Our laboratory customers keep 50 ml conical tubes on benches, in water baths and in freezers, and the racks we resell cost too much to ship.
We want our own rack with 24 places for tubes of 30 mm diameter.

1. It takes 24 capped tubes at once. A tube is up to 30 mm across the body (29.3 mm usual) and 115 mm long with its cap. The cone at the bottom is 15 mm long and the cap is up to 35.5 mm wide.
2. It fits a bath bay of 340 x 130 mm.
3. At least 25 mm of each tube stands above the rack for gripping, and no tip touches the bench.
4. Tubes are dropped in from above, often without looking. Each must find its place and stand upright.
5. A full tube weighs 65 g. People lift the full rack with a hand at each end, also out of baths at 80 °C.
6. It serves from -20 °C to steam at 121 °C for 20 minutes, loaded. It meets detergent, 70% ethanol and dilute bleach. It drains by itself, and an empty rack must not float in a water bath.
7. Empty racks stack without sliding off one another.
8. Packed twenty to a carton, a rack takes no more than 2 litres.
9. The user puts it together once, by hand, without tools and with no push above 40 N. After that it stays together.
10. We need 50,000 a year, at no more than €2.50 each ex works, tooling excluded.
11. The maker is a plastics moulder with presses up to 400 t. Its moulds have no side actions, and it has no assembly staff.

## Design

**What the tubes and the bath fix**

1. **Three rows of eight.** Caps of 35.5 mm need a pitch of at least 36 mm. Four rows would be 4 x 36 = 144 mm wide, over the 130 mm bay. Two rows of twelve would be 432 mm long, over 340 mm. Three by eight fits, at 36 mm across and 37 mm along, on decks 300 mm long.

2. **Load.** 24 tubes x 0.65 N make about 16 N. The rack itself weighs 1.8 N, so two hands lift about 18 N.

3. **Square openings of 30.8 mm.** They pass a 30 mm body with 0.8 mm of play and a 29.3 mm body with 1.5 mm. A 0.5 mm chamfer round the outer face leads the tip in.

**Finding the seat without looking**

4. **Two guiding decks above a base.** One deck would be simpler: base, wall, top, wall. But a 3 mm thick opening lets a tube tip by 10° or more. At the base, 72 mm lower, that is 72 x tan 10° = 13 mm sideways, which misses a 16 mm seat. With a second deck 37 mm below the first, the tip strays only 0.75 + 1.5 x 35.5/37 = 2.2 mm along a row, or 3.1 mm diagonally. The second deck also ties the two sides of the frame together at half height.

5. **Seats and feet.** Each seat is a diamond-set square hole, 16 mm across flats, which centres the cone. Even a cone that ran to a sharp point would reach only 8.3 mm below the base's upper face. The base is 4 mm thick and the feet are 8 mm high, so the tip stays 12 - 8.3 = 3.7 mm off the bench. Larger diamonds between the seats drain the base and leave bars about 5.6 mm wide, with necks of about 4 mm where two drains' corners meet.

6. **Height.** The tall wall measures 76 mm from hinge to hinge, which makes the rack 85 mm high. A 115 mm tube then stands at least 3.7 + 115 - 85 = 33.7 mm proud.

**One sheet that becomes a frame**

7. **A single flat moulding with five living hinges.** Standing, the rack fills 300 x 113 x 85 mm, or 2.9 litres, so it has to ship unassembled. Six loose panels would pack small. But the five hinge lines would become five more rows of snaps, 20 at four to a row, with six pieces to collect and pack. One sheet needs one mould and no assembly at the maker, which the price calls for. Stacked sheets sit 12 mm apart: 493 x 300 x 12 mm = 1.8 litres.

8. **Panel order.** The sheet runs: leg wall, top deck, tall wall, base, short wall, centre deck. Every hinge folds 90° the same way. The centre deck snaps into the tall wall and closes the lower box. The legs snap into the centre deck and close the upper one. The walls are 223 mm long, so the decks overhang them by 38.5 mm at each end. That is a hold on an empty rack; on a full one the end tubes leave the fingers a ledge of only (300 - 7 x 37 - 29.3)/2 = 5.9 mm.

9. **Polypropylene with 20% coated chalk.** PP withstands steam at 121 °C and the cleaning agents, and unfilled it makes durable hinges. Chalk shortens their life, so webs of this compound must be proved by folding, steaming and loading before release. Polyethylene hinges too, but is too close to melting at 121 °C. Plain PP, at about 0.90 g/cm³, floats. The compound has 1.04 g/cm³, so the rack's 176 cm³ weigh 183 g and sink with 7 g to spare.

10. **Hinge webs.** Each web is 0.3 mm at its thinnest, in a groove 1.5 mm wide with 0.5 mm corner radii. A 90° bend strains its skin by at least 0.3 x 1.57/(2 x 1.5) = 16%, past yield, so the first fold draws and orients the PP. Mitred shoulders beside the web are cut for 90° and limit the fold. Those of the leg wall allow 95°, to steer its tabs into their holes.

**Snaps that survive steam**

11. **Split pins, four to a row.** Each pin has two prongs 0.8 mm thick, with barbs that catch 0.4 mm a side. The prongs root behind the panel's shoulder, between relief slots, and are 4.8 mm long to the barb. Their strain is 1.5 x 0.8 x 0.4/4.8² = 2.1%, or 2.6% with the pin at the end of its 0.1 mm of side play. On the centre deck only 2 mm of that length lies beyond the shoulder. Prongs that started there would strain by 12%, too much for a filled grade.

12. **Push.** A prong closes with about 1.9 N at a modulus of 1,700 MPa. On the 32° ramp, with friction of 0.3, a row takes 8 x 1.9 x 1.12 = 17 N.

13. **No bending when seated.** The barbs click out 0.2 mm behind the panel they pass through, and the 3.2 mm neck stands free in a 3.4 mm hole. The prongs are therefore not held bent in the autoclave, where they would creep. The barbs' backs are hooked by 15°, so that a pull doesn't cam warm prongs shut.

14. **Room for the holes.** The holes in the centre deck lie beside tube openings. There the openings' corners are rounded more, up to 15.4 mm. That is half the opening, so it takes nothing from the tube's circle.

**Lifting and stacking**

15. **Ribs under the top deck.** The hands bend this deck along its length. A rib of 1.8 x 5 mm raises each inner lengthwise bar from about 11 to about 115 mm⁴. The base is 4 mm thick and the other panels 3 mm.

16. **Feet that nest.** Four curved feet follow the corners of the corner openings, with 0.3 mm of play, and drop into the rack below. Two studs, 0.3 mm shorter than the feet, prop the middle of a loaded base.

**Making it**

- The sheet is injection moulded flat in one cavity of a two-plate mould, parted through the hinge webs.
- Barbs and hooks lie in the plane of the sheet and every opening runs along the pull, so no side actions are needed. Panel walls have 1.5° of draft below the parting plane.
- The slots beside the prongs are 1 mm wide and the slit between them 1.6 mm, for sound steel blades.
- An edge gate at the end of each deck and of the base means that none of these three is packed through a hinge.
- The sheet covers at most about 590 cm². At an assumed 50 MPa that needs some 300 t.
- The only thing bought is the compound.

**Assembly**

1. The maker clips the gates, flexes the hinges while warm, cools the sheet flat and packs it.
2. The user lays it feet down and loosens the hinges.
3. Raise the short wall and fold the centre deck over the base.
4. Raise the tall wall and press the first row of snaps home.
5. Fold the top deck over, turn the legs down and press in the second row.

**Check against the brief**

1. 24 capped tubes: met. The pitch leaves 0.5 mm between upright caps of 35.5 mm; leaning neighbours can touch.
2. Bath bay: met, 300 x 113 mm in 340 x 130 mm.
3. Grip and tip: met cold, with at least 33.7 mm proud, where 25 mm is asked, and 3.7 mm under the tip before sag. The loaded base sags an estimated 0.5 mm cold and 2.5 mm at 121 °C; the hot figure is to be tested.
4. Finding the place: met by geometry, 3.1 mm of stray over a 16 mm seat, or about 5 mm if the frame leans. A seated tube leans by less than 1° in its openings, and by up to an estimated 3° more if the frame leans. Whether that is upright stays open.
5. Lifting full at 80 °C: not met. Half the load on the two outer leg snaps is 4.5 N each, perhaps 5.5 N. A wet snap at 80 °C should hold about 9 N at the end of its play, but a jerk can double the load to 11 N. Before release each end needs a handhold that is gripped above the water and carries the full rack by its base, proved at 80 °C and at 100 °C, the steam's heat when an autoclave opens. The model doesn't have these handholds yet.
6. Environment: draining is met by the open diamonds between the seats, and sinking by 1.04 against water's 1.00 g/cm³. Steam cycles, cleaning agents and knocks at -20 °C, where PP is brittle, are to be tested.
7. Stacking: met, the feet nest 8 mm deep with 0.3 mm of play.
8. Packed volume: met, 1.8 litres each in a stack of twenty, 244 mm high. A sheet packed alone is 16 mm deep and takes 2.4 litres.
9. Assembly by hand: push met by calculation, 17 N a row against 40 N. Staying together: not met, as a jerk at 80 °C can pull the leg snaps out (item 5).
10. Cost: not costed. One mould, no side actions, no assembly and a chalk-filled commodity plastic serve it; the handholds of item 5 count against it. Compound, press time, clipping, flexing and packing must be priced before release. Volume: met by one cavity, as 525,600 minutes a year / 50,000 = 10.5 minutes a shot, and walls of 3 to 4 mm need about one.
11. Maker: no side actions and no assembly, met. Press force is to be confirmed at the mould's first run.

Trade-offs I accept:
- Above about 90 °C a full rack must be lifted under its base, because the top deck's ends would yield. Fingers don't fit into the 8 mm there, so I accept this only with the handholds of item 5.
- The feet stand beyond the walls' ends, so a hand leaning on the rack bends the base.
- The rack can't resist cap torque; tubes are held in the hand for opening.

Still open:
- The handholds' price, their room in the carton, 2 - 1.8 = 0.2 litres a rack, and in the bath bay, (340 - 300)/2 = 20 mm at each end, and a shape that still lets empty racks nest: to be settled before release too.
- The webs bend in an arc, so the frame can lean by an estimated 3° before the shoulders meet, and a tube by up to 4°. The buyer must say whether that counts as upright; if not, the frame needs a brace.

design.py (build123d, millimetres) builds the pieces and their assembly, and ends with product, the parts list, where each made piece names the folder of its shop programs. Its other words: bodies: what moves as one, the first standing still; stops: copies that meet at the end of a range; order: each copy with the way it comes from, and how far; show: about six seconds of the product at work; stands: false if it is held, hung or bolted down; limbs: a latch, tab or flap that bends as part of its piece; carries: the load of its use; yearly: how many are made in a year; spec: the ratings, loads, sizes and flows of such a product.

FILE: design.py
"""Fold-up rack for 24 tubes of 30 mm: one moulding of chalk-filled PP with five living hinges and eight snaps.

From left to right: legs with tabs B, top deck, tall wall with holes A, base, short wall, centre deck with
holes B and tabs A. Every hinge folds 90 degrees toward the inner face. Tabs A then lock the centre deck to
the tall wall, and tabs B lock the legs to the centre deck. Folded, the rack is 300 x 113 x 85.
"""
import math

from build123d import *

# The sheet lies in XY with its outer face up; z = 0 is the middle of the hinge webs and the parting plane.
WALL = 3
EDGE = 0.5  # chamfer round the outer face, which is also the tubes' lead-in
OUTER, INNER = EDGE, EDGE - WALL
DRAFT = 1.5

# Panels, from hinge to hinge
DECK_SPAN, TALL, SHORT = 112, 76, 39
LEG = TALL - SHORT - OUTER  # the legs land on the centre deck
TOP_X, CENTRE_X = -(DECK_SPAN + TALL), DECK_SPAN + SHORT
TALL_X, SHORT_X = TOP_X / 2, CENTRE_X / 2
HINGES = {"legs": TOP_X - DECK_SPAN / 2, "top deck": TOP_X + DECK_SPAN / 2, "tall wall": -DECK_SPAN / 2,
          "short wall": DECK_SPAN / 2, "centre deck": CENTRE_X - DECK_SPAN / 2}
LEG_TIP = HINGES["legs"] - LEG

# Decks
DECK_W, DECK_L, DECK_R, KEY_R = 109, 300, 12, 7  # the tighter corner marks the first place on all three decks
CORNERS = [(-1, 1), (1, 1), (1, -1), (-1, -1)]
COLUMNS, ROWS, PITCH_X, PITCH_Y = 3, 8, 36, 37  # standard pitch for the 50 ml conical tube: its caps of 35.5 clear each other
CELL, CELL_R = 30.8, 2.5  # standard hole for the 50 ml conical tube of 29.3
GUSSET_R, BRACE_R, SNAP_R = 7, 8, CELL / 2  # cell corners; the larger two make room for the snaps
SEAT, SEAT_R = 16, 2.5  # takes the cone of the 50 ml tube
DRAIN, DRAIN_R, FIELD_W, FIELD_L = 24.5, 3.5, 102, 291
BASE_T = 4
BASE_INNER = OUTER - BASE_T
RIB_T, RIB_H = 1.8, 5  # ribs under the top deck, by whose ends the full rack is carried
FOOT_H, FOOT_WALL, FOOT_ARC = 8, 2.4, 90
FOOT_PLAY, FOOT_DRAFT, FOOT_R = 0.3, 3, 0.7  # the feet nest in the corner cells of a rack below
STUD_D, STUD_X, STUD_Y = 4, 7.5, 63
STUD_H = FOOT_H - 0.3  # two studs prop the middle of the loaded base; the empty rack stands on its four feet

# Walls
POSTS, POST_W, POST_PITCH = 4, 16, 69
WALL_L = (POSTS - 1) * POST_PITCH + POST_W
POST_YS = [(k - (POSTS - 1) / 2) * POST_PITCH for k in range(POSTS)]
RAIL, WINDOW_R, ROOT_R = 8.5, 2.5, 1

# Hinges
WEB, LAND, GROOVE_R = 0.3, 1.5, 0.5
RECESS, GROOVE_L = 5, WALL_L + 3
FOLD = 90  # the mitres meet here and limit the frame's lean
BACK_FOLD = 180 - 2 * math.degrees(math.atan(2 * OUTER / RECESS))  # bent backward, the recess's edges meet here
LEG_FOLD = 95  # the legs go further, to steer tabs B into their holes

# Snaps
TAB_T, PRONG_T, SLIT = -INNER, 0.8, 1.6
RELIEF = 1  # slot beside each prong
PRONG_L, CATCH, CREST = 4.8, 0.4, 0.2  # the prongs root behind their shoulders, and bend with 2% of strain
RAKE = 15  # the barbs are hooked back and bear on their tips, so that a pull doesn't cam the warm prongs shut
HEAD, TIP_W, TIP_T = 1.5, 2.6, 0.9  # the head is pointed both ways, to find its hole
TAB_L, NECK = PRONG_L + HEAD, SLIT + 2 * PRONG_T
NOOK = NECK + 2 * RELIEF
HOLE_W, HOLE_L = TAB_T + 0.5, NECK + 0.2
END_PLAY = 0.2  # the barbs click out this far behind the panel
SNAP_DRAFT, SHUT_OFF = 1, 3
POCKET, POCKET_H = 6, HEAD + END_PLAY  # sinks the head of tab A flush with the tall wall
PAD_W, PAD_H = 9, 0.5  # seat for the centre deck behind each hole A
NOTCH_X, NOTCH_L = CENTRE_X + DECK_SPAN / 2 + INNER - PAD_H, POST_W + 2
A_X = HINGES["tall wall"] - SHORT + TAB_T / 2
B_OFFSET = 4.5  # from the hinge to holes B
SHOE_W, SHOE_T, SHOE_L = 9, 3.5, 12  # shoe and rib that carry each tab B
TABS_A = [Location((NOTCH_X + PAD_H + WALL - TAB_L, y)) for y in POST_YS]
TABS_B = [Location((LEG_TIP - WALL - END_PLAY + PRONG_L, y, TAB_T / 2 - B_OFFSET), 180) for y in POST_YS]
HOLES_A = [Location((A_X, y, INNER - PAD_H), (180, 0, 0)) for y in POST_YS]  # entered from the inner face
HOLES_B = [Location((HINGES["centre deck"] + B_OFFSET, y, OUTER)) for y in POST_YS]  # entered from the outer face

DOWN, RIGHT = (Align.CENTER, Align.CENTER, Align.MAX), (Align.MIN, Align.CENTER)


def rounded(width, length, radii):
    """A rectangle with a radius for each corner, keyed by the corner's signs."""
    with BuildSketch() as shape:
        Rectangle(width, length)
        for (sx, sy), radius in radii.items():
            fillet(shape.vertices().sort_by_distance((sx * width / 2, sy * length / 2))[0], radius)
    return shape.sketch


def cells(gussets):
    """The tube holes. gussets: {(column, row, corner): radius}, counted from the left and from the top."""
    ends = {(0 if sx < 0 else COLUMNS - 1, 0 if sy > 0 else ROWS - 1, (sx, sy)): GUSSET_R for sx, sy in CORNERS}
    with BuildSketch() as grid:
        for column in range(COLUMNS):
            for row in range(ROWS):
                radii = {corner: (ends | gussets).get((column, row, corner), CELL_R) for corner in CORNERS}
                with Locations(((column - (COLUMNS - 1) / 2) * PITCH_X, ((ROWS - 1) / 2 - row) * PITCH_Y)):
                    add(rounded(CELL, CELL, radii))
    return grid.sketch


def lattice():
    """A seat under each tube, and drains between the seats."""
    with BuildSketch() as holes:
        with GridLocations(PITCH_X, PITCH_Y, COLUMNS + 1, ROWS + 1):
            Rectangle(DRAIN, DRAIN, rotation=45)
        Rectangle(FIELD_W, FIELD_L, mode=Mode.INTERSECT)
        add(holes.faces().sort_by(SortBy.AREA)[:4], mode=Mode.SUBTRACT)  # the corners stay solid for the feet
        fillet(holes.vertices(), DRAIN_R)
        with GridLocations(PITCH_X, PITCH_Y, COLUMNS, ROWS):
            RectangleRounded(SEAT, SEAT, SEAT_R, rotation=45)
    return holes.sketch


def outline():
    """The six panels with their openings."""
    numbered = {(0, row, (-1, 1)): GUSSET_R for row in range(ROWS)}  # lands for the row numbers
    braced = {}  # gussets beside holes B and tabs A, alike in both halves of the centre deck
    for column, row, sx, sy, radius in [(0, 0, -1, -1, GUSSET_R), (0, 1, -1, 1, SNAP_R), (2, 1, 1, 1, SNAP_R),
                                        (0, 2, -1, -1, GUSSET_R), (0, 3, -1, 1, BRACE_R), (2, 3, 1, 1, BRACE_R)]:
        braced[column, row, (sx, sy)] = braced[column, ROWS - 1 - row, (sx, -sy)] = radius
    with BuildSketch() as sheet:
        # Walls and decks, blended where the hinges end so that they don't tear
        with Locations((LEG_TIP, 0)):
            Rectangle(CENTRE_X - LEG_TIP, WALL_L, align=RIGHT)
        for x, key_side in (TOP_X, -1), (0, 1), (CENTRE_X, -1):
            with Locations((x, 0)):
                add(rounded(DECK_W, DECK_L, dict.fromkeys(CORNERS, DECK_R) | {(key_side, 1): KEY_R}))
        fillet([v for v in sheet.vertices() if math.isclose(abs(v.Y), WALL_L / 2) and v.X > LEG_TIP + 1], ROOT_R)
        # Grids and lattice
        for x, holes in (TOP_X, cells(numbered)), (0, lattice()), (CENTRE_X, cells(braced)):
            with Locations((x, 0)):
                add(holes, mode=Mode.SUBTRACT)
        # Gaps between the legs, windows, and notches for the tall wall's posts
        for x, span in (LEG_TIP, 2 * LEG), (TALL_X, TALL), (SHORT_X, SHORT):
            with Locations((x, 0)), GridLocations(0, POST_PITCH, 1, POSTS - 1):
                RectangleRounded(span - 2 * RAIL, POST_PITCH - POST_W, WINDOW_R, mode=Mode.SUBTRACT)
        with Locations([(NOTCH_X, y) for y in POST_YS]):
            RectangleRounded(NOTCH_L, NOTCH_L, EDGE, align=RIGHT, mode=Mode.SUBTRACT)
    return sheet.sketch


def drafted(sketch, height, angle):
    """A sketch drawn up or down from the parting plane, its sides leaning in."""
    with BuildPart() as slab:
        extrude(sketch, height, dir=(0, 0, 1))
        draft(slab.faces().filter_by(Plane.XY, reverse=True), Plane.XY if height > 0 else -Plane.XY, angle)
    return slab.part


def block(length, width, height, angle, radius=0):
    """A drafted rectangle that runs along +x from the origin."""
    with BuildSketch() as plan:
        Rectangle(length, width, align=RIGHT)
        if radius:
            fillet(plan.vertices(), radius)
    return drafted(plan.sketch, height, angle)


def hinge_grooves(fold):
    """A shallow recess in the outer face and a mitre in the inner one leave the web between them."""
    slope = math.tan(math.radians(fold / 2))
    recess = [(RECESS / 2, OUTER), (RECESS / 2 - OUTER + WEB / 2, WEB / 2)]
    mitre = [(LAND / 2, -WEB / 2), (LAND / 2, -LAND / 2 / slope), (-BASE_INNER * slope, BASE_INNER)]
    with BuildPart() as grooves:
        with BuildSketch(Plane.XZ) as section:
            for flank in recess, mitre:
                Polygon(*[(-x, z) for x, z in flank], *flank[::-1], align=None)
            fillet(section.vertices().sort_by_distance((0, 0, 0))[:2], GROOVE_R)
        extrude(amount=GROOVE_L / 2, both=True)
    return grooves.part


def ribs():
    """A rib under each bar of the top deck but the two along its hinges."""
    length = ROWS * PITCH_Y - RIB_T
    with BuildSketch() as grid:
        with GridLocations(PITCH_X, 0, COLUMNS - 1, 1):
            Rectangle(RIB_T, length)
        with GridLocations(0, PITCH_Y, 1, ROWS - 1):
            Rectangle((COLUMNS - 1) * PITCH_X + CELL, RIB_T)
        with GridLocations(0, length, 1, 2):
            Rectangle(DECK_W - 2 * DECK_R, RIB_T)
        fillet(grid.vertices(), RIB_T / 3)
    return drafted(grid.sketch, -RIB_H, SNAP_DRAFT)


def tab_side():
    """A tab seen from its side: both flat faces slope to the tip."""
    bevel = (TAB_T - TIP_T) / 2
    with BuildPart() as wedge:
        with BuildSketch(Plane.XZ):
            Polygon((0, -TAB_T), (PRONG_L + CREST, -TAB_T), (TAB_L, bevel - TAB_T), (TAB_L, -bevel), (PRONG_L + CREST, 0), (0, 0), align=None)
        extrude(amount=NOOK, both=True)
    return wedge.part


def tab():
    """A split pin along +x from its root, below z = 0: two prongs with hooked barbs."""
    barb = HOLE_L / 2 + CATCH
    hook = (barb - NECK / 2) * math.tan(math.radians(RAKE))
    with BuildSketch() as plan:
        Polygon((RELIEF, SLIT / 2), (TAB_L, SLIT / 2), (TAB_L, TIP_W / 2), (PRONG_L + CREST, barb),
                (PRONG_L, barb), (PRONG_L + hook, NECK / 2), (RELIEF, NECK / 2), align=None)
    with BuildPart() as pin:
        add(drafted(plan.sketch, -TAB_T, SNAP_DRAFT))
        add(tab_side(), mode=Mode.INTERSECT)
        mirror(about=Plane.XZ)
    return pin.part


def nook(height):
    """What frees a tab's prongs from their panel: a window over them, the slit, and a relief at each side."""
    with BuildPart() as room:
        add(block(PRONG_L, NOOK, height, -SHUT_OFF))
        for y, width in (0, SLIT), ((NECK + RELIEF) / 2, RELIEF), (-(NECK + RELIEF) / 2, RELIEF):
            with BuildSketch(mode=Mode.PRIVATE) as slot, Locations((0, y)):
                SlotOverall(PRONG_L, width, align=RIGHT)
            add(drafted(slot.sketch, -TAB_T, -SNAP_DRAFT))
    return room.part


def snap_hole(depth, across):
    """A tab's hole, down from its mouth, with a lead-in for the barbs and, where there is room, one across them."""
    slope = math.tan(math.radians(SNAP_DRAFT))
    with BuildPart() as hole:
        for plane, size, lead, mode in (Plane.YZ, HOLE_L, EDGE, Mode.ADD), (Plane.XZ, HOLE_W, across, Mode.INTERSECT):
            side = [(size / 2 + depth * slope + lead, 0), (size / 2 + (depth - EDGE) * slope, -EDGE), (size / 2, -depth)]
            with BuildSketch(plane):
                Polygon(*[(-u, z) for u, z in side], *side[::-1], align=None)
            extrude(amount=POCKET, both=True, mode=mode)
    return hole.part


def pocket():
    """The sinking before a hole A, about the hole's axis."""
    return Pos(-POCKET / 2, 0, OUTER - POCKET_H) * block(POCKET, POCKET, POCKET_H, -SHUT_OFF, ROOT_R)


def shoe():
    """The block behind a leg's tip, with its rib. Its end face is the shoulder of tab B."""
    low = -B_OFFSET - TAB_T / 2
    with BuildPart() as carrier:
        with BuildSketch(Plane.XZ):
            Polygon((SHOE_T / 2, low), (SHOE_T, low), (SHOE_L, INNER), (SHOE_T / 2, INNER), align=None)
        extrude(amount=RIB_T / 2, both=True)
        draft(carrier.faces().filter_by(Axis.Y), -Plane.XY.offset(INNER), SNAP_DRAFT)
        add(block(SHOE_T, SHOE_W, low, DRAFT))
    return carrier.part


def foot():
    """A curved rib that follows the corner of a corner cell."""
    with BuildPart() as rib:
        with BuildSketch():
            with BuildLine():
                middle = CenterArc((0, 0), GUSSET_R - FOOT_PLAY - FOOT_WALL / 2, -FOOT_ARC / 2, FOOT_ARC)
            SlotArc(middle, FOOT_WALL)
        extrude(amount=FOOT_H, taper=FOOT_DRAFT)
    return rib.part


def make_rack():
    panels = outline()
    with BuildPart() as rack:
        add([drafted(panels, BASE_INNER, DRAFT), drafted(panels, OUTER, 45)])
        # Only the base keeps the full thickness; the top deck is ribbed instead
        with Locations([(side * (DECK_SPAN + DECK_L) / 2, 0, INNER) for side in (-1, 1)]):
            Box(DECK_L, 2 * DECK_L, BASE_T, align=DOWN, mode=Mode.SUBTRACT)
        add(Pos(TOP_X, 0, INNER) * ribs())
        # Hinges
        add([Pos(x, 0) * hinge_grooves(LEG_FOLD if name == "legs" else FOLD) for name, x in HINGES.items()], mode=Mode.SUBTRACT)
        # Holes A, each with a pad behind it and a pocket before it, and holes B
        with Locations([(A_X, y) for y in POST_YS]):
            add(Pos(-PAD_W / 2, 0, INNER) * block(PAD_W, PAD_W, -PAD_H, SHUT_OFF, ROOT_R))
            add(pocket(), mode=Mode.SUBTRACT)
        with Locations(HOLES_A):
            add(snap_hole(PAD_H + WALL - POCKET_H, EDGE), mode=Mode.SUBTRACT)
        with Locations(HOLES_B):
            add(snap_hole(WALL, 0), mode=Mode.SUBTRACT)
        # Tabs A and B
        with Locations([(LEG_TIP, y) for y in POST_YS]):
            add(shoe())
        for places in TABS_A, TABS_B:
            with Locations(places):
                add(nook(OUTER - places[0].position.Z), mode=Mode.SUBTRACT)
                add(tab())
        # Feet and studs
        x, y = ((COLUMNS - 1) * PITCH_X + CELL) / 2 - GUSSET_R, ((ROWS - 1) * PITCH_Y + CELL) / 2 - GUSSET_R
        with Locations([Location((sx * x, sy * y, OUTER), math.degrees(math.atan2(sy, sx))) for sx, sy in CORNERS]):
            add(foot())
        fillet(rack.edges(Select.LAST).filter_by_position(Axis.Z, OUTER - 0.01, OUTER + 0.01), FOOT_R)
        with BuildSketch(Plane.XY.offset(OUTER)), Locations((-STUD_X, STUD_Y), (STUD_X, -STUD_Y)):
            Circle(STUD_D / 2)
        extrude(amount=STUD_H, taper=FOOT_DRAFT)
    return rack.part


if __name__ == "__main__":
    assembly = Compound(children=[
        Location((0, 0, DECK_L / 2), (90, 0, 0)) * make_rack(),  # Rack-1
    ])


def wing(name):
    """All that lies beyond one of the base's two hinges."""
    x = HINGES[name]
    side = 1 if x > 0 else -1
    start, end = sorted((x, side * DECK_L))
    return {"name": name, "of": "Rack-1", "box": [[start, -DECK_L, -2 * FOOT_H], [end, DECK_L, 2 * FOOT_H]],
            "at": [x, 0, DECK_L / 2], "axis": [0, 0, side], "range": [-BACK_FOLD, FOLD]}


def snap(row, travel):
    """A row of tabs is pushed home: the ramps close the prongs, the barbs rub through the holes and click out."""
    return {"act": f"snap tabs {row}", "mate": f"holes {row}", "from": 0, "to": travel, "hold": "Rack-1",
            "by": ["barbs, once the decks are folded"], "source": "worked",
            "curve": [[0, 0], [1, 0], [2, 17], [2.2, 4.5], [travel - END_PLAY, 4.5], [travel, 0]]}


POST_Z = DECK_L / 2 + POST_YS[2]
product = {
    "name": "Fold-up 24-place rack for 30 mm tubes",
    "yearly": 50000,
    "pieces": {"Rack": {"folder": "rack", "material": "PP", "finish": "white plastic",
                        "compound": "hinge-grade PP with 20% coated calcium carbonate, 1.04 g/cm3"}},
    "bodies": {"base": ["Rack-1"]},
    "limbs": [wing("short wall"), wing("tall wall")],
    "stops": [{"joint": name, "at": at, "between": [name, "Rack-1"]} for name in ("short wall", "tall wall") for at in (-BACK_FOLD, FOLD)],
    "order": [{"put": ["Rack-1"]}],
    "show": [{"move": {"short wall": -FOLD / 2, "tall wall": -FOLD / 2}, "seconds": 1.5},
             {"move": {"short wall": FOLD}, "seconds": 2.25}, {"move": {"tall wall": FOLD}, "seconds": 2.25}],
    "stands": False,
    "carries": [{"on": ["Rack-1"], "newtons": 16, "way": [0, -1, 0]}],  # 24 full tubes, on the base of the folded rack
    "spec": {
        "size": [493, None, DECK_L],
        "mates": [["Rack-1", "tube 50 hole"]],
        "wetted": ["Rack-1"],
        "meets": ["water", "ethanol", "bleach", "autoclave"],
        "range_c": [-20, 121],
        # A web first folds at about 150 N mm; a row of four tabs takes 17 N to pass its holes; a full tube weighs 0.65 N.
        "acts": [
            {"act": "raise short wall", "joint": "short wall", "from": 0, "to": FOLD, "grip": "short wall",
             "at": [HINGES["centre deck"] - RAIL, -OUTER, POST_Z], "hold": "Rack-1", "by": ["short wall"],
             "curve": [[0, 0], [20, 3.5], [45, 4.5], [FOLD, 5]], "source": "worked"},
            {"act": "raise tall wall", "joint": "tall wall", "from": 0, "to": FOLD, "grip": "tall wall",
             "at": [HINGES["top deck"] + RAIL, -OUTER, POST_Z], "hold": "Rack-1", "by": ["tall wall"],
             "curve": [[0, 0], [20, 1.6], [45, 2], [FOLD, 2.2]], "source": "worked"},
            snap("A", PAD_H + WALL),
            snap("B", WALL + END_PLAY + HEAD),
            {"act": "tube from hole", "mate": "tube 50", "from": 0, "to": 85, "hold": "Rack-1", "by": ["weight of the full tube"],
             "curve": [[0, 0.65], [85, 0.65]], "source": "worked"},
            {"act": "lift", "mate": "bench", "from": 0, "to": 100, "grip": "Rack-1", "at": [0, -OUTER, DECK_L - 2], "by": ["weight"],
             "curve": [[0, 1.8], [100, 1.8]], "source": "worked"},
        ],
    },
}
